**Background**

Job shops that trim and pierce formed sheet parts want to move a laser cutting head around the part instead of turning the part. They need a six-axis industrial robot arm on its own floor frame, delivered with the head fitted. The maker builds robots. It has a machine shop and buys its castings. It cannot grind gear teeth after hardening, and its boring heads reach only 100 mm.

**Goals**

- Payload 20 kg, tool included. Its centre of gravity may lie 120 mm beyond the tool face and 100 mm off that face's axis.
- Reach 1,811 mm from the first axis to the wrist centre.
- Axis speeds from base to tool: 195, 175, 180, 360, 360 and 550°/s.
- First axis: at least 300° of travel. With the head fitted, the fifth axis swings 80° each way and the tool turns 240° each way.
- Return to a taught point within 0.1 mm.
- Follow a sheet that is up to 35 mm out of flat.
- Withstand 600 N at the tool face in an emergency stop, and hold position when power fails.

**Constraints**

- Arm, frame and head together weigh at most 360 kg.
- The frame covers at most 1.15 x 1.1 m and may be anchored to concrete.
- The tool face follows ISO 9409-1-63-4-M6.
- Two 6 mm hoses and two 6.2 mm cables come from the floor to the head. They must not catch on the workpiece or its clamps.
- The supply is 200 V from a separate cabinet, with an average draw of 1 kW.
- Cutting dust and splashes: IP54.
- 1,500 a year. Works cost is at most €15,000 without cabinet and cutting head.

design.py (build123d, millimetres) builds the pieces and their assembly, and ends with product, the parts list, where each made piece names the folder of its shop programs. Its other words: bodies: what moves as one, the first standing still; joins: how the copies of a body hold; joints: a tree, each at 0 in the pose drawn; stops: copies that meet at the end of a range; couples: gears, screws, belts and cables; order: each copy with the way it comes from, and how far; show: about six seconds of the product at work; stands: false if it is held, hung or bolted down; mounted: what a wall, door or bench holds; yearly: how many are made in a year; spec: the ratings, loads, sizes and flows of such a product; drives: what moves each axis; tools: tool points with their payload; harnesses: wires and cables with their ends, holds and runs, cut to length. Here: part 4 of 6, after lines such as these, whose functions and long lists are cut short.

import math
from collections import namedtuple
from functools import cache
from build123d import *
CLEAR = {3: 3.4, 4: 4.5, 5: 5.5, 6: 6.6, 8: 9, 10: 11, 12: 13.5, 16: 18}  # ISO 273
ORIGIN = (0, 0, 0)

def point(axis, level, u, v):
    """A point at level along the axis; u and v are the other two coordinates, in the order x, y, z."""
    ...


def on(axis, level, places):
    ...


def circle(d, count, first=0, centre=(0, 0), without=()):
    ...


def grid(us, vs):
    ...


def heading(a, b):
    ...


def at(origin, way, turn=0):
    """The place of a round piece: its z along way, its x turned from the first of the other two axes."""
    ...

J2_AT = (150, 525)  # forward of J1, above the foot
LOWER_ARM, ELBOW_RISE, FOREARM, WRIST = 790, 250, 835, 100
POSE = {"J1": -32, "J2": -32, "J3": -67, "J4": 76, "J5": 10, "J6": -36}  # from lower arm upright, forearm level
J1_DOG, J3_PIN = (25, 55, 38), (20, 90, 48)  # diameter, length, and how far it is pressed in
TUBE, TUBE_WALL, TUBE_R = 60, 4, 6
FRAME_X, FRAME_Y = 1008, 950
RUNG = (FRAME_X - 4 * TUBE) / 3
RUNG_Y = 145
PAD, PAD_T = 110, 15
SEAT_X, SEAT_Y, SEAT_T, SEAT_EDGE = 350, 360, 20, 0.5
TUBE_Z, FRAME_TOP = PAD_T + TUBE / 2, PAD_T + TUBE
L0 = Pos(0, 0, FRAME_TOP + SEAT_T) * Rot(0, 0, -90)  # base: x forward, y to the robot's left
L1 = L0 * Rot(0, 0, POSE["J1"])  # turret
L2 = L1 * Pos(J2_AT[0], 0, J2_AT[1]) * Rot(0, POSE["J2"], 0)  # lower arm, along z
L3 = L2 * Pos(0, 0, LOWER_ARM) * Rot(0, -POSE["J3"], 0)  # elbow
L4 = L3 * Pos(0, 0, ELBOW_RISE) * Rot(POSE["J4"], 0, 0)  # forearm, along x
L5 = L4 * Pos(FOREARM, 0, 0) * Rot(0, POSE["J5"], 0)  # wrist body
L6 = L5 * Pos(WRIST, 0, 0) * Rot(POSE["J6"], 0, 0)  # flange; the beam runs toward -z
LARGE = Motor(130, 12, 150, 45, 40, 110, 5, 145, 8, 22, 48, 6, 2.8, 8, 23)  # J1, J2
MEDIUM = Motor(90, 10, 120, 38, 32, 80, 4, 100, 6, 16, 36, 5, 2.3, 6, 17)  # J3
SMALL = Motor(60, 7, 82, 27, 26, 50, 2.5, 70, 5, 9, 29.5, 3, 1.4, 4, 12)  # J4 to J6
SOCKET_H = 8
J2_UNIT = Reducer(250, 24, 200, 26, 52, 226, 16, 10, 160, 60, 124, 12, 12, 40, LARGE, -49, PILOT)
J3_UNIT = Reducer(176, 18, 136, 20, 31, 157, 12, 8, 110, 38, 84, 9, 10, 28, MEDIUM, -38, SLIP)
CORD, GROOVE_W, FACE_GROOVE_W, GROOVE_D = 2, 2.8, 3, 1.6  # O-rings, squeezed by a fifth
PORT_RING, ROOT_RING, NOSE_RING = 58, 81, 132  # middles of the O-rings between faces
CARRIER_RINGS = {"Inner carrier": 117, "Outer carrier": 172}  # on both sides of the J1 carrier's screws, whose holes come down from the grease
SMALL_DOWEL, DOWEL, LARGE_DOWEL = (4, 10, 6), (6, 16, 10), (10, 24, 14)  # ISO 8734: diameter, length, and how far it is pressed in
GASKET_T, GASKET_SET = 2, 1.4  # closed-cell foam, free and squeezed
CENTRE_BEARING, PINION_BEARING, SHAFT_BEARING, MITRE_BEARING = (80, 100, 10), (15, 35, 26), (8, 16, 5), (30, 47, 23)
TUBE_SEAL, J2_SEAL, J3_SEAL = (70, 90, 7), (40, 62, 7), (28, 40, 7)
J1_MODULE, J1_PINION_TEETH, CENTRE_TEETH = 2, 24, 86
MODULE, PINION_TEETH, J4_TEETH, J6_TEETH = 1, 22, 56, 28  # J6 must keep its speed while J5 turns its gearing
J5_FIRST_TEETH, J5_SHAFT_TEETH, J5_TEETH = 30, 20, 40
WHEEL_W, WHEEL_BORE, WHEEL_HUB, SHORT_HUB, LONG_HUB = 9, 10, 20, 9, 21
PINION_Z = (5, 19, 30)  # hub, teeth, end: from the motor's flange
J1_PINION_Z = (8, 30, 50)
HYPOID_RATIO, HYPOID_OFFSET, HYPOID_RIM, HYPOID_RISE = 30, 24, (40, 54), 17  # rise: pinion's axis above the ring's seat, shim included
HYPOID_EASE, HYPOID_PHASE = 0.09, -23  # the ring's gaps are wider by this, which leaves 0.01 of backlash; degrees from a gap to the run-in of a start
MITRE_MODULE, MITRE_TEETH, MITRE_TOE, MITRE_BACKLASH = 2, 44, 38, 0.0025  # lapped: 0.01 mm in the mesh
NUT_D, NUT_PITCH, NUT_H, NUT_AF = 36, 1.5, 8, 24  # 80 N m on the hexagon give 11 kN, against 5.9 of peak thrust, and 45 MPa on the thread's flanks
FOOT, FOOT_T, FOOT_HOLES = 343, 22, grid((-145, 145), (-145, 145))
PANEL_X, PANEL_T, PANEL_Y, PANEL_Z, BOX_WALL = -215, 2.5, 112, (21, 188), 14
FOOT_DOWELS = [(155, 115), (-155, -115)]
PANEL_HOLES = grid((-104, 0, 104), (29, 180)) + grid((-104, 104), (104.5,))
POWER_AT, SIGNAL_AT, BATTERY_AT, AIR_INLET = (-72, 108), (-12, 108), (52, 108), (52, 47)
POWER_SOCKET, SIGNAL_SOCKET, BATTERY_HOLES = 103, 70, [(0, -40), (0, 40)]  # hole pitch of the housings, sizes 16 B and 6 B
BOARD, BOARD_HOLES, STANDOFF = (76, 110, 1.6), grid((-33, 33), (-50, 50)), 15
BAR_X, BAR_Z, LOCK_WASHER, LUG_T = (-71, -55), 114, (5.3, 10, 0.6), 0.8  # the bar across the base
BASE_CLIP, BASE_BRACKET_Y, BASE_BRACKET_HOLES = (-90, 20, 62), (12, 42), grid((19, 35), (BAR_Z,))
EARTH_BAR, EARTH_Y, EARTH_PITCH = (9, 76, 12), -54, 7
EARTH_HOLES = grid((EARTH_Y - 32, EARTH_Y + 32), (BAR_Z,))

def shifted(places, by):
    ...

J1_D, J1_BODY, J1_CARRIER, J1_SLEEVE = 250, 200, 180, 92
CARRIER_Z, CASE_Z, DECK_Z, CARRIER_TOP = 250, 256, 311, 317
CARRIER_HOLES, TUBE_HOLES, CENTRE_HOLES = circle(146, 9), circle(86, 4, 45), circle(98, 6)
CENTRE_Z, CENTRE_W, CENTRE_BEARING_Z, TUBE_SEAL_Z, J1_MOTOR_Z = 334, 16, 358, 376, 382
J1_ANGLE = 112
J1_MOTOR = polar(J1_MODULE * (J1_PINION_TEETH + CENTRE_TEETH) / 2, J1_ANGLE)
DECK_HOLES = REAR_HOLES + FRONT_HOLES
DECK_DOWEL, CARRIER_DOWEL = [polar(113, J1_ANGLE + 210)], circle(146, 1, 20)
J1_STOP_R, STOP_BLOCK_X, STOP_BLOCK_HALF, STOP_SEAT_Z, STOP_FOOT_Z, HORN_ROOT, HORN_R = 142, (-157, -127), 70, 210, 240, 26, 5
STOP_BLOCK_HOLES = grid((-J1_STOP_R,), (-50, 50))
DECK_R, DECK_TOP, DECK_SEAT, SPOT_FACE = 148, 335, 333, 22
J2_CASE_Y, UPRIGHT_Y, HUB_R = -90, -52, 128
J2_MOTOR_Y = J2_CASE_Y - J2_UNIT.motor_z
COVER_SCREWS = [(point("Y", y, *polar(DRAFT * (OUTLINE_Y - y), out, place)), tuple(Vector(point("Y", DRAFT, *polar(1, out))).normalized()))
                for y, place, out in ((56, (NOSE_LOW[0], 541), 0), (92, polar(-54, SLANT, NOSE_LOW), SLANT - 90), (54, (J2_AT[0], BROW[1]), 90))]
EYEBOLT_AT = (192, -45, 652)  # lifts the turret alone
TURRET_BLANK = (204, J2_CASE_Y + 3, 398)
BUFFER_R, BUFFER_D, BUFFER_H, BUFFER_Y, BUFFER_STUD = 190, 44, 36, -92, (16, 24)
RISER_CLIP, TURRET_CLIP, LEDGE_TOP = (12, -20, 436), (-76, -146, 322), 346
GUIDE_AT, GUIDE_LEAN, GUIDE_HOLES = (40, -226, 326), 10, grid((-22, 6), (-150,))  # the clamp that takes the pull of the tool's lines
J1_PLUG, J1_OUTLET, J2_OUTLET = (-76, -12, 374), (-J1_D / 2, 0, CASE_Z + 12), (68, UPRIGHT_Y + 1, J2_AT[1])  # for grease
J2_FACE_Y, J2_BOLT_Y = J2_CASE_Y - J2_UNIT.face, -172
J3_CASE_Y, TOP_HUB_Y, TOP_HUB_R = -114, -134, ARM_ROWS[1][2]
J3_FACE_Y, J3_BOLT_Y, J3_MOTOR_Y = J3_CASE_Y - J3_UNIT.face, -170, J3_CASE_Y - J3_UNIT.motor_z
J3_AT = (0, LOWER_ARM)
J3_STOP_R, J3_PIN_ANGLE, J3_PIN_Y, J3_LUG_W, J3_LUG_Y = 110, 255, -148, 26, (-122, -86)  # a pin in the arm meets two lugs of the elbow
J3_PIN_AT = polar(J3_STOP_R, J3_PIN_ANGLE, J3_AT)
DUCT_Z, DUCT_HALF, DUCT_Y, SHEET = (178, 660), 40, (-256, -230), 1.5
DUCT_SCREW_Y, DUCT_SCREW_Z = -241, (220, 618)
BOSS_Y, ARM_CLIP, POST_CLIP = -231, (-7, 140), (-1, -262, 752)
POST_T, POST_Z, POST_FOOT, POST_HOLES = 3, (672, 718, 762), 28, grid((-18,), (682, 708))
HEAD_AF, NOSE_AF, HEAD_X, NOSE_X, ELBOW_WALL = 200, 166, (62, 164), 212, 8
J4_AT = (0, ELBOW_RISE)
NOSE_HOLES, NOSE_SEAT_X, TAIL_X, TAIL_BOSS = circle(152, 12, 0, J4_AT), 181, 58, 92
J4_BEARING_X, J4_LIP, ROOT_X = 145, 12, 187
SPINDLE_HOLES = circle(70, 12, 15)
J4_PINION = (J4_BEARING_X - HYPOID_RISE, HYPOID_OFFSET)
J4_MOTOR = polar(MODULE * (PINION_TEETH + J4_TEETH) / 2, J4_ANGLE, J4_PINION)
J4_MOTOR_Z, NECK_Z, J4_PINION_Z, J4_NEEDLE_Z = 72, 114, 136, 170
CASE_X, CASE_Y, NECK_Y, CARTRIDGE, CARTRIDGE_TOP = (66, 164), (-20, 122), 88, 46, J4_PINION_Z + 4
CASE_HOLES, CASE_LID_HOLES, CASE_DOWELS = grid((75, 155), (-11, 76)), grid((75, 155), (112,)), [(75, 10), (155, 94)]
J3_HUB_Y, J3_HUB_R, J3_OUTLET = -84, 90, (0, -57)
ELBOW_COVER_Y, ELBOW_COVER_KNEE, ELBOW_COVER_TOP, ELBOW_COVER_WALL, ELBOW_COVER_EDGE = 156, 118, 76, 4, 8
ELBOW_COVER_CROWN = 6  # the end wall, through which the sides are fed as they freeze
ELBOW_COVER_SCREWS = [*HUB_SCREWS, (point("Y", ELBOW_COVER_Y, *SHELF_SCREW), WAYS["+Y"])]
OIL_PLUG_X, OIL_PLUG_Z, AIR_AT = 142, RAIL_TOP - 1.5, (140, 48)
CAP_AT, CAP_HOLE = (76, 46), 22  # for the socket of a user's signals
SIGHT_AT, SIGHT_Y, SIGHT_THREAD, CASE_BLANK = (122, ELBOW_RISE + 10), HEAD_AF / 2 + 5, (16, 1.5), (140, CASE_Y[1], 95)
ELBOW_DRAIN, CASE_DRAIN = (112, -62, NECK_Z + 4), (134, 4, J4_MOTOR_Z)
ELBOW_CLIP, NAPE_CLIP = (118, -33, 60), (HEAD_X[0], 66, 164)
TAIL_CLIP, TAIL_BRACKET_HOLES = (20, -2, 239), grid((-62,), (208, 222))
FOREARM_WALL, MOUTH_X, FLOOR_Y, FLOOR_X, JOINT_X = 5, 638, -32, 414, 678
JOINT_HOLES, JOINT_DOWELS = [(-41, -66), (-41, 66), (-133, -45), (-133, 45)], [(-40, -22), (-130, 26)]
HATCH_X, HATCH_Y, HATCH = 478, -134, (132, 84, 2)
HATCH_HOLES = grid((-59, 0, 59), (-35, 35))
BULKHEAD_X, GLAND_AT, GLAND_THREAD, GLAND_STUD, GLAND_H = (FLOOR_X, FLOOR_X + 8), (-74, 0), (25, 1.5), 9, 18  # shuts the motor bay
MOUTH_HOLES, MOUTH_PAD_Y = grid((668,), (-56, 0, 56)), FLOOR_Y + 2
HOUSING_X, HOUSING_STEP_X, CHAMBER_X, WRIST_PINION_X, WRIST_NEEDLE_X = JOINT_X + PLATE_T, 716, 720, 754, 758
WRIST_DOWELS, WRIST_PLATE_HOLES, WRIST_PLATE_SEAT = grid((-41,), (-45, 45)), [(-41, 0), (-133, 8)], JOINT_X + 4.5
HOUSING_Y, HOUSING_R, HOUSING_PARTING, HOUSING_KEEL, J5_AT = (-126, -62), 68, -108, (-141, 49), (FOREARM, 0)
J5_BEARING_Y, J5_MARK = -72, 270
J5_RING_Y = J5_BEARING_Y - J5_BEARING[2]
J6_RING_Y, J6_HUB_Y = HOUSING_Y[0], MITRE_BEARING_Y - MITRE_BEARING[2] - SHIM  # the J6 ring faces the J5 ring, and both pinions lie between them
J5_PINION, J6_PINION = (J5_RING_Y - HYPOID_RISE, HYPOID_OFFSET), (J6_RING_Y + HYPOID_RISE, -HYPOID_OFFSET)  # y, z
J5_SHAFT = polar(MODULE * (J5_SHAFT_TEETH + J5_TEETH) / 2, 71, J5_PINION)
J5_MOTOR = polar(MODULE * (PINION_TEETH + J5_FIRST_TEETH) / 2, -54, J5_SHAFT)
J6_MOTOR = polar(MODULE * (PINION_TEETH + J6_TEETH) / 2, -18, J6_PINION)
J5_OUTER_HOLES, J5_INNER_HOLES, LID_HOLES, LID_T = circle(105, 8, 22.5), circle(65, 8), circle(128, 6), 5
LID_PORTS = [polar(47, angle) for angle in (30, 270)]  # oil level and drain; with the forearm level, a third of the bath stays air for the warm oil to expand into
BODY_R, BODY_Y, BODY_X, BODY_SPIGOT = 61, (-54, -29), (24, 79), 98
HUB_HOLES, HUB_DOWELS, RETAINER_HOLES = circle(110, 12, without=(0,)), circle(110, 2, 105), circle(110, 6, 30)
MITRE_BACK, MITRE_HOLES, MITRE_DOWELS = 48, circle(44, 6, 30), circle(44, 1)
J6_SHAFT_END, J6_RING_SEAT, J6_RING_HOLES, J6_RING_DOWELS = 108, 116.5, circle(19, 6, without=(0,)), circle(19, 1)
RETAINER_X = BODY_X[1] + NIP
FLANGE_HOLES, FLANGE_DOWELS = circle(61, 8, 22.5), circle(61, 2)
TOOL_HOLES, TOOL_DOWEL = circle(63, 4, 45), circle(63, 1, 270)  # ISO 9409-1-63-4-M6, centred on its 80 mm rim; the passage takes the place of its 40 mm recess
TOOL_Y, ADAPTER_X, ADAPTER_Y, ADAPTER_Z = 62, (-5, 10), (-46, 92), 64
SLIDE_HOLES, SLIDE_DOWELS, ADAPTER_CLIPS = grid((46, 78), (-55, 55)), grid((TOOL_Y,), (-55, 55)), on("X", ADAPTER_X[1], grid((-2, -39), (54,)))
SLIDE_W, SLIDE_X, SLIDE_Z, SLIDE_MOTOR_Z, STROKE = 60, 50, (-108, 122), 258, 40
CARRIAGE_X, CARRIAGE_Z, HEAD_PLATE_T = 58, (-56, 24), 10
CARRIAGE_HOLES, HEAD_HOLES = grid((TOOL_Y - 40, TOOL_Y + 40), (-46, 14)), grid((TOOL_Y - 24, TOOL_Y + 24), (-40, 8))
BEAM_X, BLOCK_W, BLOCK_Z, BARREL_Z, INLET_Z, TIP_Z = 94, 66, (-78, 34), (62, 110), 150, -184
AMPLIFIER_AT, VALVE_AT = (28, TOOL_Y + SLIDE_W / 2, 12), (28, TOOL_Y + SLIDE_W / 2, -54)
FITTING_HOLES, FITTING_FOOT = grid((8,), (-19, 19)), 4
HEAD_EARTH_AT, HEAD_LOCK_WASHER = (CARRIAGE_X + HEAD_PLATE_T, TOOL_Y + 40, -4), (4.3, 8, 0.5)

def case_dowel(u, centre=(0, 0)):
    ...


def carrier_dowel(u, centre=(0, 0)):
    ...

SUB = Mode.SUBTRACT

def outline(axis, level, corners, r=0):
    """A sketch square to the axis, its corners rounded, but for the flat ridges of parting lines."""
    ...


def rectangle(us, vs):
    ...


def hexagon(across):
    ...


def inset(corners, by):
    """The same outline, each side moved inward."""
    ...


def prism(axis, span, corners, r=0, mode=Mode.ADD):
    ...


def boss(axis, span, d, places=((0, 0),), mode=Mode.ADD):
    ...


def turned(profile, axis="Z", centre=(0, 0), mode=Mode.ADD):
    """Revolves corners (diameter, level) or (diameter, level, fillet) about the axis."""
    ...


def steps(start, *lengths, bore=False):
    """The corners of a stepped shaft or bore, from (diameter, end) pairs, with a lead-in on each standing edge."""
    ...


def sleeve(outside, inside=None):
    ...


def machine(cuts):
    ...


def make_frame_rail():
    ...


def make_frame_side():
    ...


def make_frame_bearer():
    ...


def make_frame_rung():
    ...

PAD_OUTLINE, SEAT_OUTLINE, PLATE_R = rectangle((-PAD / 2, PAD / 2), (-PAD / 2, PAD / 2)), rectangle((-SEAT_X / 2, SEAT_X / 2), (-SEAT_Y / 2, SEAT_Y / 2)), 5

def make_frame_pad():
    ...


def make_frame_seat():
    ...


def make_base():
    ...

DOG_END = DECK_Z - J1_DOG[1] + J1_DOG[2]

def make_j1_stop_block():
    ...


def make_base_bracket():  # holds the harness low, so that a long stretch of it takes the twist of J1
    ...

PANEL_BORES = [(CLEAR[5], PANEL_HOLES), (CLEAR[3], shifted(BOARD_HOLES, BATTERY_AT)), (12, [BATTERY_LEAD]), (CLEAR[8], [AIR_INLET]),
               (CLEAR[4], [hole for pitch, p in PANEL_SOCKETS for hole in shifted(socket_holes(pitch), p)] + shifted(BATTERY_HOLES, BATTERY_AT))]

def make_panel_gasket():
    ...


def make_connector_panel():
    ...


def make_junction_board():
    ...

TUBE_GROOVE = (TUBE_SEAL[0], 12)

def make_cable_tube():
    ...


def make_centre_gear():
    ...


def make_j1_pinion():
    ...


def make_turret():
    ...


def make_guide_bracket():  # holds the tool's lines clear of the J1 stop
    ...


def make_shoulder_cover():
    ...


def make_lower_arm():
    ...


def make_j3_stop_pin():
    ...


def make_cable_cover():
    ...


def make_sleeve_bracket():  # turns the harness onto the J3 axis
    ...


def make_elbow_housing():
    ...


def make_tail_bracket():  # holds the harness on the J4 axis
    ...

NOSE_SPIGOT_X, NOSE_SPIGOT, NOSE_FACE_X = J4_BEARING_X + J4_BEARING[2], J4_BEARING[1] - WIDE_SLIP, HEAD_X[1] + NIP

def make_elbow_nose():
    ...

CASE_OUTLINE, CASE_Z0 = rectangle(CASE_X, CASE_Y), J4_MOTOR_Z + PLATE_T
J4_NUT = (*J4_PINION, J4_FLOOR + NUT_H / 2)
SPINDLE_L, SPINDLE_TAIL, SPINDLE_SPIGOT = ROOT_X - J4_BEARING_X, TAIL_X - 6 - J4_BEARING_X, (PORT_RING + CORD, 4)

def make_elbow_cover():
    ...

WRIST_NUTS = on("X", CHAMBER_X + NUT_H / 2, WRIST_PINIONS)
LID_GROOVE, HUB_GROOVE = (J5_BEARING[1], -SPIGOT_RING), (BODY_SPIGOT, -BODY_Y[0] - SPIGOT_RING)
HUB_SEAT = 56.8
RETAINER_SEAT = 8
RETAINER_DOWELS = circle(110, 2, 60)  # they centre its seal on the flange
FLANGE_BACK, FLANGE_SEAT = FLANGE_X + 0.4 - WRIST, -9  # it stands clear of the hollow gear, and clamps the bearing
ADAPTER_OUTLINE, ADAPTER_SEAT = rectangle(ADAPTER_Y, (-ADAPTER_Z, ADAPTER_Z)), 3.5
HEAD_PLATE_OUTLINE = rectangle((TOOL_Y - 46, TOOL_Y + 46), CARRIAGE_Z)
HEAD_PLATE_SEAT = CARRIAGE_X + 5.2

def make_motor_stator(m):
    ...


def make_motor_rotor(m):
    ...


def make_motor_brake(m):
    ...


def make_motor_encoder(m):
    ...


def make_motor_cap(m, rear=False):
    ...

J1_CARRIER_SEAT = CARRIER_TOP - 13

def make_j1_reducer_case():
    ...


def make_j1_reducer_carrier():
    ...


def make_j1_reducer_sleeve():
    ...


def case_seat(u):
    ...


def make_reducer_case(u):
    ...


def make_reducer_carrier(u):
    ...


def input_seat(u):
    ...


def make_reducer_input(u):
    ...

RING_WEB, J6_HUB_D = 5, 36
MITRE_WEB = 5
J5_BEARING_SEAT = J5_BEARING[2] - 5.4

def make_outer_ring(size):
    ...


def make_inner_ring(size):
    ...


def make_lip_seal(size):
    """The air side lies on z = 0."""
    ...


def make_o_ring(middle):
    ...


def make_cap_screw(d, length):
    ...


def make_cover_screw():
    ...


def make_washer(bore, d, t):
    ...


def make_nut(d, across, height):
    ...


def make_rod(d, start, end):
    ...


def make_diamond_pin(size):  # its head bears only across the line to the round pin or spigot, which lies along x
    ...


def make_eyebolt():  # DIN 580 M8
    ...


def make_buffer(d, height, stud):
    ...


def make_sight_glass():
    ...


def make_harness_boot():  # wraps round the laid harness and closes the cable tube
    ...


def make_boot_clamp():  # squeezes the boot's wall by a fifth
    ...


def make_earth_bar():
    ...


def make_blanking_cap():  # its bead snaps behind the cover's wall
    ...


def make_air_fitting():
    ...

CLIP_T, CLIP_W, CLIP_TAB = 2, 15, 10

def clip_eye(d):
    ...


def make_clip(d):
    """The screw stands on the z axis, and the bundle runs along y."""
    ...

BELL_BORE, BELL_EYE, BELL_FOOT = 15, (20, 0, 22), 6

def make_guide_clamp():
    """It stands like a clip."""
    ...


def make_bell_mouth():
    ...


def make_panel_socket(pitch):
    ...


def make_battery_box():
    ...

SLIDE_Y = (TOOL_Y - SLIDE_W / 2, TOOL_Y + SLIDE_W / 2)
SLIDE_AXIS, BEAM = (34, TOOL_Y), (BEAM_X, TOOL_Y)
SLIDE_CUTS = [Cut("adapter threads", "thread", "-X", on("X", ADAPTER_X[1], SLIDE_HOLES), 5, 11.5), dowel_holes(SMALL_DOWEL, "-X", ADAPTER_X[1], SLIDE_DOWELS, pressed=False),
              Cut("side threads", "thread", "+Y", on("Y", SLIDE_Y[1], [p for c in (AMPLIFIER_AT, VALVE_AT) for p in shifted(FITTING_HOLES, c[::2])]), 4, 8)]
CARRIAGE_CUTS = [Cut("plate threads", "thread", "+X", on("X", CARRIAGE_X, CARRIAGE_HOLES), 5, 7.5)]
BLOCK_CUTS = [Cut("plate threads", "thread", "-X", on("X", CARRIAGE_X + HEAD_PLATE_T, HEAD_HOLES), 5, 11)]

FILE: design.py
SLIDE_OUTLETS = on("Z", 100, grid((19, 28), (SLIDE_Y[1] + 6,)))  # for the amplifier's two leads
RUNNER = shifted([(23, -19), (44, -19), (44, -10), (SLIDE_X + 1, -10), (SLIDE_X + 1, 10), (44, 10), (44, 19), (23, 19)], (0, TOOL_Y))


def make_slide_body():
    travel = (CARRIAGE_Z[0] - STROKE / 2, CARRIAGE_Z[1] + STROKE / 2)
    with BuildPart() as slide:
        prism("Z", SLIDE_Z, rectangle((ADAPTER_X[1], SLIDE_X), SLIDE_Y), 2)
        prism("Z", travel, inset(RUNNER, -0.04), mode=SUB)
        boss("Z", travel, 12, [SLIDE_AXIS])  # ball screw
        prism("X", (13, 34), rectangle((SLIDE_Y[1] - 4, SLIDE_Y[1] + 12), (SLIDE_OUTLETS[0][2], SLIDE_Z[1] - 4)), 3)
        machine(SLIDE_CUTS)
    return slide.part


def slide_motor_section(across):
    return circle(across * math.sqrt(2), 4, 45, SLIDE_AXIS)


def make_slide_motor():
    with BuildPart() as motor:
        prism("Z", (SLIDE_Z[1], SLIDE_Z[1] + 12), slide_motor_section(64), 5)
        prism("Z", (SLIDE_Z[1], SLIDE_MOTOR_Z), slide_motor_section(62), 10)
        prism("Y", (TOOL_Y, SLIDE_Y[1] + 12), rectangle((SLIDE_AXIS[0] - 12, SLIDE_AXIS[0] + 12), (178, 212)), 3)  # terminal box
        boss("Y", (SLIDE_Y[0] - SOCKET_H, TOOL_Y), 12, [p[::2] for p in SLIDE_SOCKETS])  # power and signals
    return motor.part


def make_slide_motor_cap():
    with BuildPart() as cap:
        prism("Z", (SLIDE_MOTOR_Z, SLIDE_MOTOR_Z + 8), slide_motor_section(52), 12)
        fillet(cap.edges().group_by(Axis.Z)[-1], 3)
    return cap.part


def make_slide_carriage():
    with BuildPart() as carriage:
        prism("Z", CARRIAGE_Z, RUNNER)
        prism("X", (SLIDE_X + 0.5, CARRIAGE_X), HEAD_PLATE_OUTLINE, PLATE_R)
        boss("Z", CARRIAGE_Z, 12.1, [SLIDE_AXIS], SUB)
        machine(CARRIAGE_CUTS)
    return carriage.part


LENS_D, LENS_T, LENS_Z = 30, 5, (84, -8, -60)  # collimator, focus lens, cover glass
GAS_PORT, VALVE_PORTS = (BEAM_X - 14, TOOL_Y - BLOCK_W / 2 - 12, -4), on("Z", 14, grid((-21,), (6, 18)))
SLIDE_SOCKETS, TERMINAL_BOX = on("Y", SLIDE_Y[0] - SOCKET_H, grid((22, 46), (150,))), (SLIDE_AXIS[0], SLIDE_Y[1] + 12, 200)
AIR_PORT, SENSOR_PORT = (BEAM_X + 12, TOOL_Y - BLOCK_W / 2 - 8, -56), (BEAM_X + 10, TOOL_Y + BLOCK_W / 2 + 6, -62)
BLOCK_HALF = BEAM_X - CARRIAGE_X - HEAD_PLATE_T
KNOB_AT = (BEAM_X + BLOCK_HALF, TOOL_Y + 12, -22)


def make_head_block():
    half = BLOCK_HALF
    with BuildPart() as block:
        prism("Z", BLOCK_Z, rectangle((BEAM_X - half, BEAM_X + half), (TOOL_Y - BLOCK_W / 2, TOOL_Y + BLOCK_W / 2)))
        chamfer(block.edges(), 1.5)
        drawer = rectangle((TOOL_Y - 24, TOOL_Y + 24), (LENS_Z[-1] - 8, LENS_Z[-1] + 12))  # of the cover glass
        prism("X", (BEAM_X + half - 1, BEAM_X + half), inset(drawer, -0.6), 2.6, SUB)
        prism("X", (BEAM_X + half - 1, BEAM_X + half + 1), drawer, 2)
        x, y, z = AIR_PORT
        prism("Z", (z - 16, z), rectangle((x - 7, x + 7), (y - 7, y + 12)), 3)  # elbow fitting
        boss("Y", (GAS_PORT[1], TOOL_Y - 28), 13, [GAS_PORT[::2]])
        boss("Y", (TOOL_Y + 20, SENSOR_PORT[1]), 7, [SENSOR_PORT[::2]])
        boss("Z", BLOCK_Z, LENS_D, [BEAM], SUB)
        machine(BLOCK_CUTS)
    return block.part


def make_head_collar():
    with BuildPart() as collar:
        sleeve(steps(BLOCK_Z[1], (44, BLOCK_Z[1] + 8), (52, BARREL_Z[0])), [(LENS_D, BLOCK_Z[1]), (LENS_D, BARREL_Z[0])])
        boss("Y", (20, 34), 10, [(0, BLOCK_Z[1] + 16)])  # centring screw
        boss("X", (20, 33), 11, [(0, BLOCK_Z[1] + 16)])  # water fitting
        boss("X", (27, 33), 6, [(0, BLOCK_Z[1] + 16)], SUB)
        with PolarLocations(0, 4, 45), Locations(at((26, 0, BARREL_Z[0] - 5), "+X")):  # heads of the barrel's screws
            Cylinder(2.7, 4)
    return collar.part


def make_head_knob():  # locks the focus
    with BuildPart() as knob:
        sleeve([(14, 0), (14, 3, 1.5)])
    return knob.part


def make_head_barrel():
    with BuildPart() as barrel:
        sleeve(steps(BARREL_Z[0], (52, BARREL_Z[1])), [(LENS_D, z) for z in BARREL_Z])
    return barrel.part


def make_head_inlet():
    with BuildPart() as inlet:
        sleeve(steps(BARREL_Z[1], (50, INLET_Z - 12), (42, INLET_Z - 4), (30, INLET_Z + 4)))
        boss("Y", (-32, -20), 12, [(0, BARREL_Z[1] + 14)])  # water fitting of the fibre's socket
        with PolarLocations(0, 3, 20), Locations(at((25, 0, INLET_Z - 17), "+X"), at((25, 0, BARREL_Z[1] + 5), "+X")):  # sunk set screws
            Cylinder(2, 4, mode=SUB)
    return inlet.part


def make_head_nozzle():
    with BuildPart() as nozzle:
        sleeve([(3, TIP_Z), (7, TIP_Z + 12), (12, TIP_Z + 14), (22, TIP_Z + 40), (22, TIP_Z + 44), (25, TIP_Z + 45), (30, BLOCK_Z[0] - 10), (38, BLOCK_Z[0] - 8), (38, BLOCK_Z[0])],
               [(1.5, TIP_Z), (22, BLOCK_Z[0])])
    return nozzle.part


@cache
def make_head_lens():
    with BuildPart() as lens:
        boss("Z", (0, LENS_T), LENS_D)
    return lens.part


AMPLIFIER_HALF, AMPLIFIER_H, AMPLIFIER_LID, LID_SCREWS = 13, 44, 2.5, grid((11, 38), (-7, 7))
GLAND_L, AMPLIFIER_GLANDS, AMPLIFIER_SMA, AMPLIFIER_OUTLET = 13, grid((-4,), (19, 33)), (AMPLIFIER_HALF + 8, 26, 0), (-4, 32, -AMPLIFIER_HALF - 3)
VALVE_HALF, VALVE_H, COIL_D, COIL_Y, COIL_LEAD = 12, 24, 27, (25, 44), (-3, 34, -36)
FITTING_REACH, COLLET_H = 9, 3


def fitting_foot():
    prism("Y", (0, FITTING_FOOT), [(-12, -13), (3, -24), (13, -24), (13, 24), (3, 24), (-12, 13)], 4)
    boss("Y", (0, FITTING_FOOT), CLEAR[4], FITTING_HOLES, SUB)


def make_gap_amplifier():
    half = AMPLIFIER_HALF
    with BuildPart() as case:
        prism("X", (-half, half), rectangle((1, AMPLIFIER_H), (-half, half)), 6)
        fillet(case.edges().group_by(Axis.X)[0], 4)
        for x in (-5, 0, 5):  # cooling grooves
            prism("Z", (-half, half), rectangle((x - 1, x + 1), (AMPLIFIER_H - 2, AMPLIFIER_H)), mode=SUB)
        fitting_foot()
        for place in AMPLIFIER_GLANDS:
            turned([(0, half - 1), (9, half - 1), (9, half + GLAND_L, 2.5), (0, half + GLAND_L)], "Z", place)
            for span in ((half - 1, half + 2.5), (half + 5, half + 9)):
                prism("Z", span, shifted(hexagon(10), place))
        boss("Z", (AMPLIFIER_OUTLET[2], 0), 6, [AMPLIFIER_OUTLET[:2]])
    return case.part


def make_amplifier_lid():
    half, face = AMPLIFIER_HALF, AMPLIFIER_HALF + AMPLIFIER_LID
    with BuildPart() as lid:
        prism("X", (half, face), rectangle((FITTING_FOOT + 1, AMPLIFIER_H), (-half, half)), 6)
        fillet(lid.edges().group_by(Axis.X)[-1], 1.5)
        prism("X", (face, face + 2), shifted(hexagon(8), AMPLIFIER_SMA[1:]))
        boss("X", (face, AMPLIFIER_SMA[0]), 6, [AMPLIFIER_SMA[1:]])
    return lid.part


@cache
def make_amplifier_screw():
    with BuildPart() as head:
        sleeve([(5, 0), (5, 1.8, 1.2)])
        prism("Z", (1, 2), rectangle((-3, 3), (-0.4, 0.4)), mode=SUB)
    return head.part


def make_gas_valve():
    with BuildPart() as valve:
        prism("Y", (0, VALVE_H), rectangle((-VALVE_HALF, VALVE_HALF), (-VALVE_HALF, VALVE_HALF)), 5)
        chamfer(valve.edges().group_by(Axis.Y)[-1], 1)
        fitting_foot()
        boss("Y", (VALVE_H, COIL_Y[1] + 5), 8)  # armature tube
        turned([(0, 0), (9, 0), (9, VALVE_HALF + 2), (5, VALVE_HALF + 2), (5, VALVE_HALF + 5, 1), (0, VALVE_HALF + 5)], "X", (VALVE_H / 2 + 2, 0))  # override button
    return valve.part


def make_valve_coil():
    x, y, tip = COIL_LEAD
    with BuildPart() as coil:
        turned([(0, COIL_Y[0] - 1), (16, COIL_Y[0] - 1), (16, COIL_Y[0]), (COIL_D, COIL_Y[0], 2), (COIL_D, COIL_Y[1], 3), (0, COIL_Y[1])], "Y")
        prism("Z", (-19, -8), rectangle((x - 7, x + 7), (y - 7, y + 7)), 3)  # terminal cap
        turned([(0, tip), (4, tip), (7, -23), (10, -23), (10, -19), (0, -19)], "Z", (x, y))  # bend relief
        boss("Y", (VALVE_H, COIL_Y[1]), 8, mode=SUB)
    return coil.part


@cache
def make_valve_elbow():
    """A push-in fitting: the hose enters along z, and its stud points along x."""
    with BuildPart() as elbow:
        sleeve([(9, -19, 4), (9, -10), (11, -9), (11, -COLLET_H), (7.5, -COLLET_H), (7.5, -1.2), (10.5, -1.2), (10.5, 0)])
        boss("X", (0, FITTING_REACH), 7, [(0, -VALVE_PORTS[0][2])])
        prism("X", (FITTING_REACH - 3, FITTING_REACH), shifted(hexagon(9), (0, -VALVE_PORTS[0][2])))
    return elbow.part


PLUG_PAIR, PLUG_W, PLUG_H, SOCKET_L, PLUG_OUT, PLUG_IN = 22, 26.4, 9.6, 24, 11, 9  # Mini-Fit, 2 x 6; the first: how far it lies before its clip
SOCKET_NECK, SOCKET_END = 14.9, -PLUG_PAIR - 10
PLUG_OUTLINE, PLUG_WAYS = rectangle((-PLUG_W / 2, PLUG_W / 2), (-PLUG_H / 2, PLUG_H / 2)), grid([4.2 * (k - 2.5) for k in range(6)], (-2.1, 2.1))


@cache
def make_tool_socket():
    with BuildPart() as socket:
        prism("Z", (0, SOCKET_L), PLUG_OUTLINE, 0.6)
        prism("Z", (SOCKET_L - PLUG_IN - 3, SOCKET_L), inset(PLUG_OUTLINE, -1.3), 1)
        prism("X", (-1.7, 1.7), [(PLUG_H / 2, SOCKET_L - 4), (PLUG_H / 2 + 2.7, SOCKET_L - 4), (PLUG_H / 2 + 1.3, SOCKET_L - 1), (PLUG_H / 2, SOCKET_L - 1)])  # catch
        prism("Z", (SOCKET_L - PLUG_IN, SOCKET_L), inset(PLUG_OUTLINE, 0.6), mode=SUB)
        for span, by in (((-2, 0), 3.5), ((-4, -2), 2.7)):  # the collar on which the boot closes
            prism("Z", span, inset(PLUG_OUTLINE, by))
    return socket.part


def make_socket_boot():  # its neck lies in the clip
    with BuildPart() as boot:
        loft([outline("Z", 0, PLUG_OUTLINE, 3), outline("Z", CLIP_W / 2 + 1 - PLUG_PAIR, rectangle((-7, 7), (-7, 7)), 6)])
        sleeve([(SOCKET_NECK, SOCKET_END, 0.8), (SOCKET_NECK, CLIP_W / 2 + 2 - PLUG_PAIR)])
        add(make_tool_socket(), mode=SUB)
    return boot.part


def make_tool_plug():
    top, back = PLUG_H / 2, SOCKET_L + PLUG_OUT
    with BuildPart() as plug:
        prism("Z", (SOCKET_L, back), PLUG_OUTLINE, 0.6)
        prism("Z", (SOCKET_L - PLUG_IN, SOCKET_L), inset(PLUG_OUTLINE, 0.65))
        prism("X", (-2.5, 2.5), shifted([(0, 2), (2.9, 2), (2.9, -4.1), (2.1, -4.1), (3, -7), (4.1, -7), (4.1, 4), (5.6, 10), (4.4, 10), (2.9, 3.5), (0, 3.5)], (top, SOCKET_L)))  # latch
        boss("Z", (back - 5, back), 3.4, PLUG_WAYS, SUB)
    return plug.part


# ---------------------------------------------------------------- places
def meshed(driver, wheel, count):
    """The turn of a wheel that faces, with a gap, the driver's first tooth."""
    return heading(wheel, driver) + 180 / count


def row(link, way, level, places):
    return [link * at(p, way) for p in on(way, level, places)]


CENTRE = L1 * Rot(0, 0, meshed(J1_MOTOR, (0, 0), CENTRE_TEETH))
J2_REDUCER, J3_REDUCER = L1 * at(point("Y", J2_CASE_Y, *J2_AT), "-Y"), L3 * at((0, J3_CASE_Y, 0), "-Y")
J2_CARRIER, J3_CARRIER = L2 * at((0, J2_CASE_Y, 0), "-Y"), L2 * at(point("Y", J3_CASE_Y, *J3_AT), "-Y")
LARGE_MOTORS = [L1 * at((*J1_MOTOR, J1_MOTOR_Z), "-Z", J1_ANGLE + 180), L1 * at(point("Y", J2_MOTOR_Y, *J2_AT), "-Y", -90)]
LARGE_ROTORS = [LARGE_MOTORS[0], J2_REDUCER * Pos(0, 0, J2_UNIT.motor_z)]
J3_MOTOR, J3_ROTOR = L3 * at((0, J3_MOTOR_Y, 0), "-Y", 180), J3_REDUCER * Pos(0, 0, J3_UNIT.motor_z)
J3_CAP = L3 * at((0, J3_MOTOR_Y, 0), "-Y", -45)  # turned so that its plugs lie under the cover
SMALL_MOTORS = [L3 * at((*J4_MOTOR, J4_MOTOR_Z), "+Z", -90), L4 * at((JOINT_X, *J5_MOTOR), "+X"), L4 * at((JOINT_X, *J6_MOTOR), "+X", 180)]
SMALL_ROTORS = [L3 * at((*J4_MOTOR, J4_MOTOR_Z), "+Z", heading(J4_MOTOR, J4_PINION)), L4 * at((JOINT_X, *J5_MOTOR), "+X", heading(J5_MOTOR, J5_SHAFT)),
                L4 * at((JOINT_X, *J6_MOTOR), "+X", heading(J6_MOTOR, J6_PINION))]
PINIONS = [L3 * at((*J4_PINION, J4_PINION_Z), "+Z", meshed(J4_MOTOR, J4_PINION, J4_TEETH)), L4 * at((WRIST_PINION_X, *J5_PINION), "+X", meshed(J5_SHAFT, J5_PINION, J5_TEETH)),
           L4 * at((WRIST_PINION_X, *J6_PINION), "+X", meshed(J6_MOTOR, J6_PINION, J6_TEETH))]
PINION_HUBS = [SHORT_HUB, SHORT_HUB, LONG_HUB]
PINION_BEARINGS = [p * Pos(0, 0, -PINION_BEARING[2]) for p in PINIONS]
LOCK_SCREWS = [link * at(nut, "-Y") * Pos(0, 0, NUT_D / 2) for link, nut in zip((L3, L4, L4), (J4_NUT, *WRIST_NUTS))]
WHEELS = [p * Rot(180, 0, 0) for p in PINION_BEARINGS]
SHAFT_BEARINGS = [L4 * at((x, *J5_SHAFT), "+X") for x in (HOUSING_X - SHAFT_BEARING[2], CHAMBER_X)]
ALONG_J4, OUT_J5, ALONG_J6 = L4 * at(ORIGIN, "+X"), L5 * at(ORIGIN, "-Y"), L6 * at((-WRIST, 0, 0), "+X")
HOLLOW_MITRE_TURN = POSE["J6"] % (360 / MITRE_TEETH)
MITRE_SHAFT = OUT_J5 * Rot(0, 0, 180 / MITRE_TEETH - HOLLOW_MITRE_TURN)
RINGS = [L4 * at((J4_BEARING_X, 0, 0), "-X"), OUT_J5 * Pos(0, 0, -J5_RING_Y), MITRE_SHAFT * at((0, 0, -J6_RING_Y), "-Z")]


def starts(k):
    """The turn of a pinion's starts, from its key, with which they lie in the ring's gaps."""
    ring_axis, pinion_axis = (tuple(Plane(a.inverse() * b).z_dir) for a, b in ((PINIONS[k], RINGS[k]), (RINGS[k], PINIONS[k])))
    return heading(ring_axis, ORIGIN) + HYPOID_RATIO * heading(ORIGIN, pinion_axis) + HYPOID_PHASE

PANEL, HATCH_PLACE = L0 * at((PANEL_X - GASKET_SET - PANEL_T, 0, 0), "+X"), L4 * at((HATCH_X, HATCH_Y, 0), "-Y")
LID_PLACE, GLAND = L4 * at(point("Y", HOUSING_Y[0], *J5_AT), "-Y"), L4 * at((BULKHEAD_X[1], *GLAND_AT), "+X")
NEEDLE_BEARINGS = [L3 * Pos(*J4_PINION, J4_NEEDLE_Z), *row(L4, "+X", WRIST_NEEDLE_X, [J5_PINION, J6_PINION])]
OIL_PLUGS = [L1 * Pos(J1_PLUG), L3 * Pos(OIL_PLUG_X, 0, OIL_PLUG_Z), L3 * at(CASE_DRAIN, "-Z"), *row(LID_PLACE, "+Z", LID_T + 3, LID_PORTS)]
COPPER_RING = (10.2, 14, 1)  # DIN 7603
GREASE_PLUGS = [L1 * at(J1_OUTLET, "-X"), L1 * at(J2_OUTLET, "+Y"), L2 * at((0, J2_BOLT_Y - 2, 0), "-Y"), L2 * at((0, J3_BOLT_Y - 2, LOWER_ARM), "-Y"),
                L3 * at(point("Y", J3_HUB_Y, *J3_OUTLET), "+Y"), L3 * at(ELBOW_DRAIN, "-Z")]
AIR_FITTINGS = [L3 * at(point("Y", ELBOW_COVER_Y, *AIR_AT), "+Y"), PANEL * at((*AIR_INLET, 0), "-Z")]
AMPLIFIER, VALVE = L6 * Pos(AMPLIFIER_AT), L6 * Pos(VALVE_AT)
HEAD_AXIS, HEAD_EARTH, EARTH = L6 * Pos(*BEAM, 0), L6 * at(HEAD_EARTH_AT, "+X"), L0 * Pos(BAR_X[0] - LOCK_WASHER[2], 0, 0)
BASE_WASHER, J2_WASHER, M10_WASHER, WRIST_WASHER = (17, 30, 4), (13, 24, 2.5), (10.5, 20, 2), (6.4, 12, 1.6)
J2_BOLTS = row(L2, "-Y", J2_BOLT_Y, circle(J2_UNIT.out_holes, J2_UNIT.out_count))
J3_BOLTS = row(L2, "-Y", J3_BOLT_Y, circle(J3_UNIT.out_holes, J3_UNIT.out_count, 0, J3_AT))


def pins(link, way, level, places):
    """The places of a joint's dowels. The last is a diamond pin, turned toward the round one or, without one, the spigot."""
    return [link * at(p, way, heading(*[(0, 0), *places][-2:])) for p in on(way, level, places)]


# dowels by what they locate: size, places, and the pieces that they are pressed into
DOWELS = {"base": (LARGE_DOWEL, pins(L0, "+Z", 0, FOOT_DOWELS), "Frame seat"),
          "J1 carrier": (LARGE_DOWEL, pins(L0, "+Z", CARRIER_Z, CARRIER_DOWEL), "Base"),
          "J1 case": (LARGE_DOWEL, pins(L1, "+Z", DECK_Z, DECK_DOWEL), "J1 reducer case"),
          "J2 case": (DOWEL, pins(J2_REDUCER, "+Z", 0, case_dowel(J2_UNIT)), "Turret"),
          "J2 carrier": (DOWEL, pins(J2_CARRIER, "-Z", J2_UNIT.face, carrier_dowel(J2_UNIT)), "Lower arm"),
          "J3 case": (DOWEL, pins(J3_REDUCER, "+Z", 0, case_dowel(J3_UNIT)), "Elbow housing"),
          "J3 carrier": (DOWEL, pins(J3_CARRIER, "-Z", J3_UNIT.face, carrier_dowel(J3_UNIT)), "Lower arm"),
          "J4 plate": (SMALL_DOWEL, pins(L3, "-Z", CASE_Z0, CASE_DOWELS), "J4 gear case"),
          "wrist unit": (DOWEL, pins(L4, "+X", JOINT_X, JOINT_DOWELS), "Forearm"),
          "wrist plate": (SMALL_DOWEL, pins(L4, "-X", HOUSING_X, WRIST_DOWELS), "Wrist housing"),
          "J5 hub": (SMALL_DOWEL, pins(L5, "-Y", BODY_Y[0], HUB_DOWELS), "Wrist body"),
          "retainer": (SMALL_DOWEL, pins(L5, "+X", BODY_X[1], RETAINER_DOWELS), "Wrist body"),
          "J6 ring": (DOWEL, pins(MITRE_SHAFT, "+Z", J6_SHAFT_END, J6_RING_DOWELS), "J6 shaft"),
          "mitre driver": (SMALL_DOWEL, pins(MITRE_SHAFT, "-Z", MITRE_BACK, MITRE_DOWELS), "J6 shaft", "Mitre driver"),
          "flange": (SMALL_DOWEL, pins(L6, "-X", FLANGE_BACK, FLANGE_DOWELS), "Tool flange", "Hollow mitre gear"),
          "adapter": (DOWEL, pins(L6, "-X", 0, TOOL_DOWEL), "Tool adapter"),
          "slide": (SMALL_DOWEL, pins(L6, "+X", ADAPTER_X[1], SLIDE_DOWELS), "Tool adapter")}


def dowels(size):
    d, length, held = size
    return [place * make_rod(d + 0.01, -held, length - held) for each, places, *_ in DOWELS.values() if each == size for place in places[:-1]]


def diamond_pins(size):
    return [places[-1] * make_diamond_pin(size) for each, places, *_ in DOWELS.values() if each == size]


# O-rings by what they seal: middle diameter, places
O_RINGS = {"Large": (J1_BODY - GROOVE_D, [L1 * Pos(0, 0, DECK_Z + 4), J2_REDUCER * Pos(0, 0, -6)]),
           "J3": (J3_UNIT.body - GROOVE_D, [J3_REDUCER * Pos(0, 0, -6)]),
           **{name: (seat - GROOVE_D, [place * Pos(0, 0, z)]) for name, place, (seat, z) in
              (("Tube", L0 * Pos(0, 0, CARRIER_Z), TUBE_GROOVE), ("Lid", LID_PLACE, LID_GROOVE), ("Hub", OUT_J5, HUB_GROOVE))},
           **{name: (m.spigot - CORD, [p * Pos(0, 0, m.spigot_h + GROOVE_D / 2) for p in places]) for name, m, places in
              (("J1 motor", LARGE, LARGE_MOTORS[:1]), ("Small motor", SMALL, SMALL_MOTORS))},
           **{name: (m.shaft - CORD, [rotor * Pos(0, 0, m.shaft_l + GROOVE_D / 2)]) for name, m, rotor in (("J2 input", LARGE, LARGE_ROTORS[1]), ("J3 input", MEDIUM, J3_ROTOR))},
           **{name: (middle, [L0 * Pos(0, 0, CARRIER_Z - GROOVE_D / 2)]) for name, middle in CARRIER_RINGS.items()},
           "Port": (PORT_RING, [*row(L2, "+Y", J2_FACE_Y - GROOVE_D / 2, [(0, 0)]), *row(L2, "+Y", J3_FACE_Y - GROOVE_D / 2, [J3_AT]),
                                ALONG_J4 * Pos(0, 0, ROOT_X + SPINDLE_SPIGOT[1] + GROOVE_D / 2)]),
           "Root": (ROOT_RING, [ALONG_J4 * Pos(0, 0, ROOT_X + GROOVE_D / 2)]),
           "Nose": (NOSE_RING, row(L3, "+X", NOSE_FACE_X - GROOVE_D / 2, [J4_AT])),
           "Cartridge": (CARTRIDGE + CORD, row(L3, "+Z", NECK_Z + GROOVE_D / 2, [J4_PINION]))}


def o_rings(name):
    middle, places = O_RINGS[name]
    return [place * make_o_ring(middle) for place in places]


# harness clips by where they sit or what they hold: size, place
CLIPS = {"base": (20, L0 * at(BASE_CLIP, "-Z", -90)), "riser": (20, L1 * at(RISER_CLIP, "-X")), "turret": (34, L1 * at(TURRET_CLIP, "-X", 118)),
         "arm foot": (34, L2 * at(point("Y", BOSS_Y, *ARM_CLIP), "-Y")), "arm top": (23, L2 * at(POST_CLIP, "+X", 102)),
         "elbow": (23, L3 * at(ELBOW_CLIP, "+X", -108)), "nape": (10, L3 * at(NAPE_CLIP, "-X", 70)), "tail": (10, L3 * at(TAIL_CLIP, "+Z", 90)),
         "tool arm top": (15, L2 * at(point("Y", BOSS_Y - POST_T, *POST_HOLES[1]), "-Y", 195)),
         "hoses": (15, L6 * at(ADAPTER_CLIPS[0], "+X")), "tool cable": (10, L6 * at(ADAPTER_CLIPS[1], "+X")),
         "mouth": (15, L4 * at(point("Y", MOUTH_PAD_Y, *MOUTH_HOLES[0]), "+Y", 90))}
SCREWED_CLIPS, STACKED = list(CLIPS), ("arm foot", "tail")  # these two carry, under the same screw, a clip for the tool's lines
CLIP_SCREW_L = {"base": 14, "arm foot": 12, "arm top": 14, "tail": 16, "tool arm top": 16}  # the others are 10 long
CLIPS |= {"tool " + use: (15, CLIPS[use][1] * Pos(0, 0, CLIP_T) * Rot(0, 0, 180)) for use in STACKED}
CUFFS = {use: (f"{joint} sleeve cuff-{k}", CLIPS[use][1] * at(clip_eye(CLIPS[use][0]), way, turn)) for use, joint, k, way, turn in
         (("turret", "J2", 1, "-Y", -90), ("arm foot", "J2", 2, "-Y", 90), ("arm top", "J3", 1, "+Y", 0), ("elbow", "J3", 2, "-Y", 0))}
TOOL_PLUGS = CLIPS["mouth"][1] * Pos(0, PLUG_PAIR, 0) * at(clip_eye(15), "+Y", 180)
GUIDE = L1 * at(GUIDE_AT, "-Y", -GUIDE_LEAN)


def clips(d):
    return [place * make_clip(d) for size, place in CLIPS.values() if size == d]


def motor_screws(place, m, without=()):
    return row(place, "-Z", -m.flange, circle(m.holes, 4, 45, without=without))


# cap screws by what they hold: size, length, places. Class 12.9, all set with thread locker, which also seals those that reach oil
SCREWS = {
    "base": (16, 45, row(L0, "+Z", FOOT_T + BASE_WASHER[2], FOOT_HOLES)),
    "earth": (5, 20, row(EARTH, "-X", -EARTH_BAR[0], EARTH_HOLES)),
    "base bracket": (5, 12, row(L0, "-X", BAR_X[0] - POST_T, BASE_BRACKET_HOLES)),
    "stop block": (16, 60, row(L0, "+Z", STOP_FOOT_Z, STOP_BLOCK_HOLES)),
    "panel": (5, 12, row(PANEL, "-Z", 0, PANEL_HOLES)),
    "sockets": (4, 10, row(PANEL, "+Z", PANEL_T, PANEL_BORES[-1][1])),
    "standoffs": (3, 8, row(PANEL, "-Z", 0, shifted(BOARD_HOLES, BATTERY_AT))),
    "board": (3, 8, row(PANEL, "+Z", PANEL_T + STANDOFF + BOARD[2], shifted(BOARD_HOLES, BATTERY_AT))),
    "cable tube": (5, 12, row(L0, "-Z", CARRIER_Z - 5, TUBE_HOLES)),
    "J1 carrier": (12, 75, row(L0, "+Z", J1_CARRIER_SEAT, CARRIER_HOLES)),
    "centre gear": (5, 25, row(CENTRE, "+Z", CENTRE_Z + CENTRE_W, CENTRE_HOLES)),
    "J1 case": (10, 40, row(L1, "+Z", DECK_SEAT + M10_WASHER[2], DECK_HOLES)),
    "J1 pinion": (8, 20, row(LARGE_ROTORS[0], "+Z", J1_PINION_Z[2] + 3, [(0, 0)])),
    "J1 motor": (8, 25, motor_screws(LARGE_MOTORS[0], LARGE)),
    "J2 case": (10, 30, row(J2_REDUCER, "+Z", case_seat(J2_UNIT), circle(J2_UNIT.holes, J2_UNIT.count))),
    "J2 motor": (8, 25, motor_screws(LARGE_MOTORS[1], LARGE)),
    "J2 input": (8, 20, row(J2_REDUCER, "+Z", input_seat(J2_UNIT), [(0, 0)])),
    "J2 carrier": (12, 40, [p * Pos(0, 0, J2_WASHER[2]) for p in J2_BOLTS]),
    "J3 case": (8, 25, row(J3_REDUCER, "+Z", case_seat(J3_UNIT), circle(J3_UNIT.holes, J3_UNIT.count))),
    "J3 motor": (6, 20, motor_screws(J3_MOTOR, MEDIUM)),
    "J3 input": (6, 20, row(J3_REDUCER, "+Z", input_seat(J3_UNIT), [(0, 0)])),
    "J3 carrier": (10, 35, [p * Pos(0, 0, M10_WASHER[2]) for p in J3_BOLTS]),
    "guide bracket": (6, 14, row(L1, "+Z", LEDGE_TOP + POST_T, GUIDE_HOLES)),
    "guide clamp": (6, 20, [GUIDE * Pos(0, 0, BELL_FOOT)]),
    "sleeve bracket": (6, 14, row(L2, "-Y", BOSS_Y - POST_T, POST_HOLES[:1])),
    "cable cover front": (6, 10, row(L2, "+X", DUCT_HALF, grid((DUCT_SCREW_Y,), DUCT_SCREW_Z))),
    "cable cover back": (6, 10, row(L2, "-X", -DUCT_HALF, grid((DUCT_SCREW_Y,), DUCT_SCREW_Z))),
    "nose": (5, 25, row(L3, "+X", NOSE_SEAT_X, NOSE_HOLES)),
    "J4 ring": (5, 60, row(L4, "-X", J4_BEARING_X - RING_WEB, SPINDLE_HOLES)),
    "J4 case": (6, 55, row(L3, "-Z", J4_MOTOR_Z, CASE_HOLES)),
    "J4 plate": (6, 20, row(L3, "-Z", J4_MOTOR_Z, CASE_LID_HOLES)),
    "J4 motor": (5, 14, motor_screws(SMALL_MOTORS[0], SMALL)),
    "J5 motor": (5, 14, motor_screws(SMALL_MOTORS[1], SMALL, (1,))),
    "J6 motor": (5, 14, motor_screws(SMALL_MOTORS[2], SMALL, (3,))),
    **{f"J{k} pinion": (4, 10, row(rotor, "+Z", PINION_Z[2] + 1, [(0, 0)])) for k, rotor in enumerate(SMALL_ROTORS, 4)},
    "tail bracket": (5, 12, row(L3, "-X", HEAD_X[0] - POST_T, TAIL_BRACKET_HOLES)),
    "wrist plate": (4, 16, row(L4, "-X", WRIST_PLATE_SEAT, WRIST_PLATE_HOLES)),
    "hatch": (4, 10, row(HATCH_PLACE, "+Z", GASKET_SET + HATCH[2], HATCH_HOLES)),
    "wrist unit": (6, 50, row(L4, "+X", HOUSING_STEP_X + WRIST_WASHER[2], JOINT_HOLES)),
    "turret blank": (6, 8, [L1 * at(TURRET_BLANK, "-Y")]),  # the blanks close threads for the user's equipment
    "gear case blank": (6, 8, [L3 * at(CASE_BLANK, "+Y")]),
    "forearm blanks": (6, 8, row(L4, "+Y", MOUTH_PAD_Y, MOUTH_HOLES[1:])),
    "J5 bearing": (5, 18, row(L4, "-Y", J5_BEARING_Y - J5_BEARING_SEAT, shifted(J5_OUTER_HOLES, J5_AT))),
    "J5 ring": (5, 30, row(OUT_J5, "+Z", RING_WEB - J5_RING_Y, J5_INNER_HOLES)),
    "J5 hub": (4, 12, row(OUT_J5, "+Z", HUB_SEAT, HUB_HOLES)),
    "mitre driver": (5, 12, row(MITRE_SHAFT, "-Z", MITRE_BACK - MITRE_WEB, MITRE_HOLES)),
    "J6 ring": (5, 20, row(MITRE_SHAFT, "+Z", J6_RING_SEAT, J6_RING_HOLES)),
    "lid": (4, 12, row(LID_PLACE, "+Z", LID_T, LID_HOLES)),
    "flange": (4, 30, row(L6, "+X", FLANGE_SEAT, FLANGE_HOLES)),
    "retainer": (4, 16, row(L5, "+X", RETAINER_X + RETAINER_SEAT, RETAINER_HOLES)),
    "adapter": (6, 12, row(L6, "+X", ADAPTER_SEAT, TOOL_HOLES)),
    "slide": (5, 25, row(L6, "-X", ADAPTER_X[0], SLIDE_HOLES)),
    "head": (5, 12, row(L6, "-X", HEAD_PLATE_SEAT, HEAD_HOLES)),
    "head plate": (5, 18, row(L6, "+X", CARRIAGE_X + HEAD_PLATE_T, CARRIAGE_HOLES)),
    "head earth": (4, 8, [HEAD_EARTH * Pos(0, 0, HEAD_LOCK_WASHER[2] + LUG_T)]),
    "fittings": (4, 10, [p for place in (AMPLIFIER, VALVE) for p in row(place, "+Y", FITTING_FOOT, FITTING_HOLES)]),
    **{"clip " + use: (6, CLIP_SCREW_L.get(use, 10), [CLIPS[use][1] * Pos(0, 0, CLIP_T * (1 + (use in STACKED)))]) for use in SCREWED_CLIPS},
}


def screws(d, length):
    return [place * make_cap_screw(d, length) for size, l, places in SCREWS.values() if (size, l) == (d, length) for place in places]


if __name__ == "__main__":
    rail, side, bearer, rung, pad = make_frame_rail(), make_frame_side(), make_frame_bearer(), make_frame_rung(), make_frame_pad()
    assembly = Compound(children=[
        *[Rot(0, 0, a) * Pos(0, (TUBE - FRAME_Y) / 2, TUBE_Z) * rail for a in (0, 180)],  # Frame rail
        *[Rot(0, 0, a) * Pos(0, (TUBE - FRAME_X) / 2, TUBE_Z) * side for a in (90, 270)],  # Frame side
        *[Rot(0, 0, a) * Pos(0, (RUNG + TUBE) / 2, TUBE_Z) * bearer for a in (90, 270)],  # Frame bearer
        *[Pos(k * (RUNG + TUBE), y, TUBE_Z) * rung for k, y in grid((-1, 0, 1), (-RUNG_Y, RUNG_Y))],  # Frame rung
        *[Pos(i * (FRAME_X - PAD) / 2, j * (FRAME_Y - PAD) / 2) * Rot(0, 0, heading((i, j), (0, 0)) - 45) * pad for i, j in grid((-1, 1), (-1, 1))],  # Frame pad
        L0 * Pos(0, 0, -SEAT_T) * make_frame_seat(),  # Frame seat-1
        L0 * make_base(),  # Base-1
        PANEL * make_connector_panel(),  # Connector panel-1
        L0 * at((PANEL_X - GASKET_T, 0, 0), "+X") * make_panel_gasket(),  # Panel gasket-1
        PANEL * Pos(*POWER_AT) * make_panel_socket(POWER_SOCKET),  # Power socket-1
        PANEL * Pos(*SIGNAL_AT) * make_panel_socket(SIGNAL_SOCKET),  # Signal socket-1
        EARTH * make_earth_bar(),  # Earth bar-1
        L0 * make_base_bracket(),  # Base bracket-1
        L0 * make_j1_stop_block(),  # J1 stop block-1
        L1 * Pos(J1_STOP_R, 0, DOG_END) * make_rod(J1_DOG[0] + 0.015, 0, J1_DOG[1]),  # J1 stop dog-1
        L2 * at(point("Y", J3_PIN_Y, *J3_PIN_AT), "+Y") * make_j3_stop_pin(),  # J3 stop pin-1
        PANEL * Pos(*BATTERY_AT) * make_battery_box(),  # Battery box-1
        *[p * make_nut(3, 5.5, STANDOFF) for p in row(PANEL, "+Z", PANEL_T, shifted(BOARD_HOLES, BATTERY_AT))],  # Standoff
        PANEL * Pos(*BATTERY_AT, PANEL_T + STANDOFF) * make_junction_board(),  # Junction board-1
        L0 * Pos(0, 0, CARRIER_Z) * make_cable_tube(),  # Cable tube-1
        L0 * make_j1_reducer_carrier(),  # J1 reducer carrier-1
        L1 * make_j1_reducer_case(),  # J1 reducer case-1
        CENTRE * make_j1_reducer_sleeve(),  # J1 reducer input-1
        CENTRE * Pos(0, 0, CENTRE_Z) * make_centre_gear(),  # Centre gear-1
        L1 * Pos(0, 0, CENTRE_BEARING_Z) * make_inner_ring(CENTRE_BEARING),  # Centre bearing inner ring-1
        L1 * Pos(0, 0, CENTRE_BEARING_Z) * make_outer_ring(CENTRE_BEARING),  # Centre bearing outer ring-1
        L1 * make_turret(),  # Turret-1
        L1 * make_guide_bracket(),  # Guide bracket-1
        GUIDE * make_guide_clamp(),  # Guide clamp-1
        *[GUIDE * at(BELL_EYE, way) * make_bell_mouth() for way in ("-Y", "+Y")],  # Bell mouth
        L1 * make_harness_boot(),  # Harness boot-1
        L1 * make_boot_clamp(),  # Boot clamp-1
        L1 * at((0, 0, TUBE_SEAL_Z), "-Z") * make_lip_seal(TUBE_SEAL),  # Tube seal-1
        *[p * make_motor_stator(LARGE) for p in LARGE_MOTORS],  # Large motor stator
        *[p * make_motor_rotor(LARGE) for p in LARGE_ROTORS],  # Large motor rotor
        *[p * make_motor_brake(LARGE) for p in LARGE_MOTORS],  # Large motor brake
        *[p * make_motor_encoder(LARGE) for p in LARGE_MOTORS],  # Large motor encoder
        *[p * make_motor_cap(LARGE) for p in LARGE_MOTORS],  # Large motor cap
        LARGE_ROTORS[0] * make_j1_pinion(),  # J1 pinion-1
        LARGE_ROTORS[0] * Pos(0, 0, J1_PINION_Z[2]) * make_washer(8.4, 30, 3),  # J1 pinion washer-1
        J2_REDUCER * Pos(0, 0, -J2_UNIT.back - J2_SEAL[2] - 2) * make_lip_seal(J2_SEAL),  # J2 motor seal-1
        J2_REDUCER * make_reducer_case(J2_UNIT),  # J2 reducer case-1
        J2_CARRIER * make_reducer_carrier(J2_UNIT),  # J2 reducer carrier-1
        J2_REDUCER * make_reducer_input(J2_UNIT),  # J2 reducer input-1
        L1 * make_shoulder_cover(),  # Shoulder cover-1
        *[L1 * at(*p) * make_cover_screw() for p in COVER_SCREWS],  # Cover screw
        L1 * Pos(EYEBOLT_AT) * make_eyebolt(),  # Eyebolt-1
        L2 * make_lower_arm(),  # Lower arm-1
        L2 * at((0, BUFFER_Y, BUFFER_R), "+Y") * make_buffer(BUFFER_D, BUFFER_H, BUFFER_STUD),  # J2 buffer-1
        L2 * make_sleeve_bracket(),  # Sleeve bracket-1
        L2 * make_cable_cover(),  # Cable cover-1
        J3_REDUCER * make_reducer_case(J3_UNIT),  # J3 reducer case-1
        J3_CARRIER * make_reducer_carrier(J3_UNIT),  # J3 reducer carrier-1
        J3_REDUCER * make_reducer_input(J3_UNIT),  # J3 reducer input-1
        J3_REDUCER * Pos(0, 0, -J3_UNIT.back - J3_SEAL[2] - 2) * make_lip_seal(J3_SEAL),  # J3 motor seal-1
        L3 * make_elbow_housing(),  # Elbow housing-1
        *[L3 * at(point("Y", side * SIGHT_Y, *SIGHT_AT), (0, side, 0)) * make_sight_glass() for side in (-1, 1)],  # Sight glass
        J3_MOTOR * make_motor_stator(MEDIUM),  # Medium motor stator-1
        J3_ROTOR * make_motor_rotor(MEDIUM),  # Medium motor rotor-1
        J3_MOTOR * make_motor_brake(MEDIUM),  # Medium motor brake-1
        J3_MOTOR * make_motor_encoder(MEDIUM),  # Medium motor encoder-1
        J3_CAP * make_motor_cap(MEDIUM),  # Medium motor cap-1
        L3 * make_elbow_cover(),  # Elbow cover-1
        *[L3 * at(*p) * make_cover_screw() for p in ELBOW_COVER_SCREWS],  # Cover screw
        L3 * at(point("Y", ELBOW_COVER_Y, *CAP_AT), "+Y") * make_blanking_cap(),  # Blanking cap-1
        *[p * make_air_fitting() for p in AIR_FITTINGS],  # Air fitting
        *[p * at((0, 0, -t), "-Z") * make_nut(8, 13, 4) for p, t in zip(AIR_FITTINGS, (ELBOW_COVER_CROWN, PANEL_T))],  # Thin nut
        L3 * make_tail_bracket(),  # Tail bracket-1
        L3 * make_elbow_nose(),  # Elbow nose-1
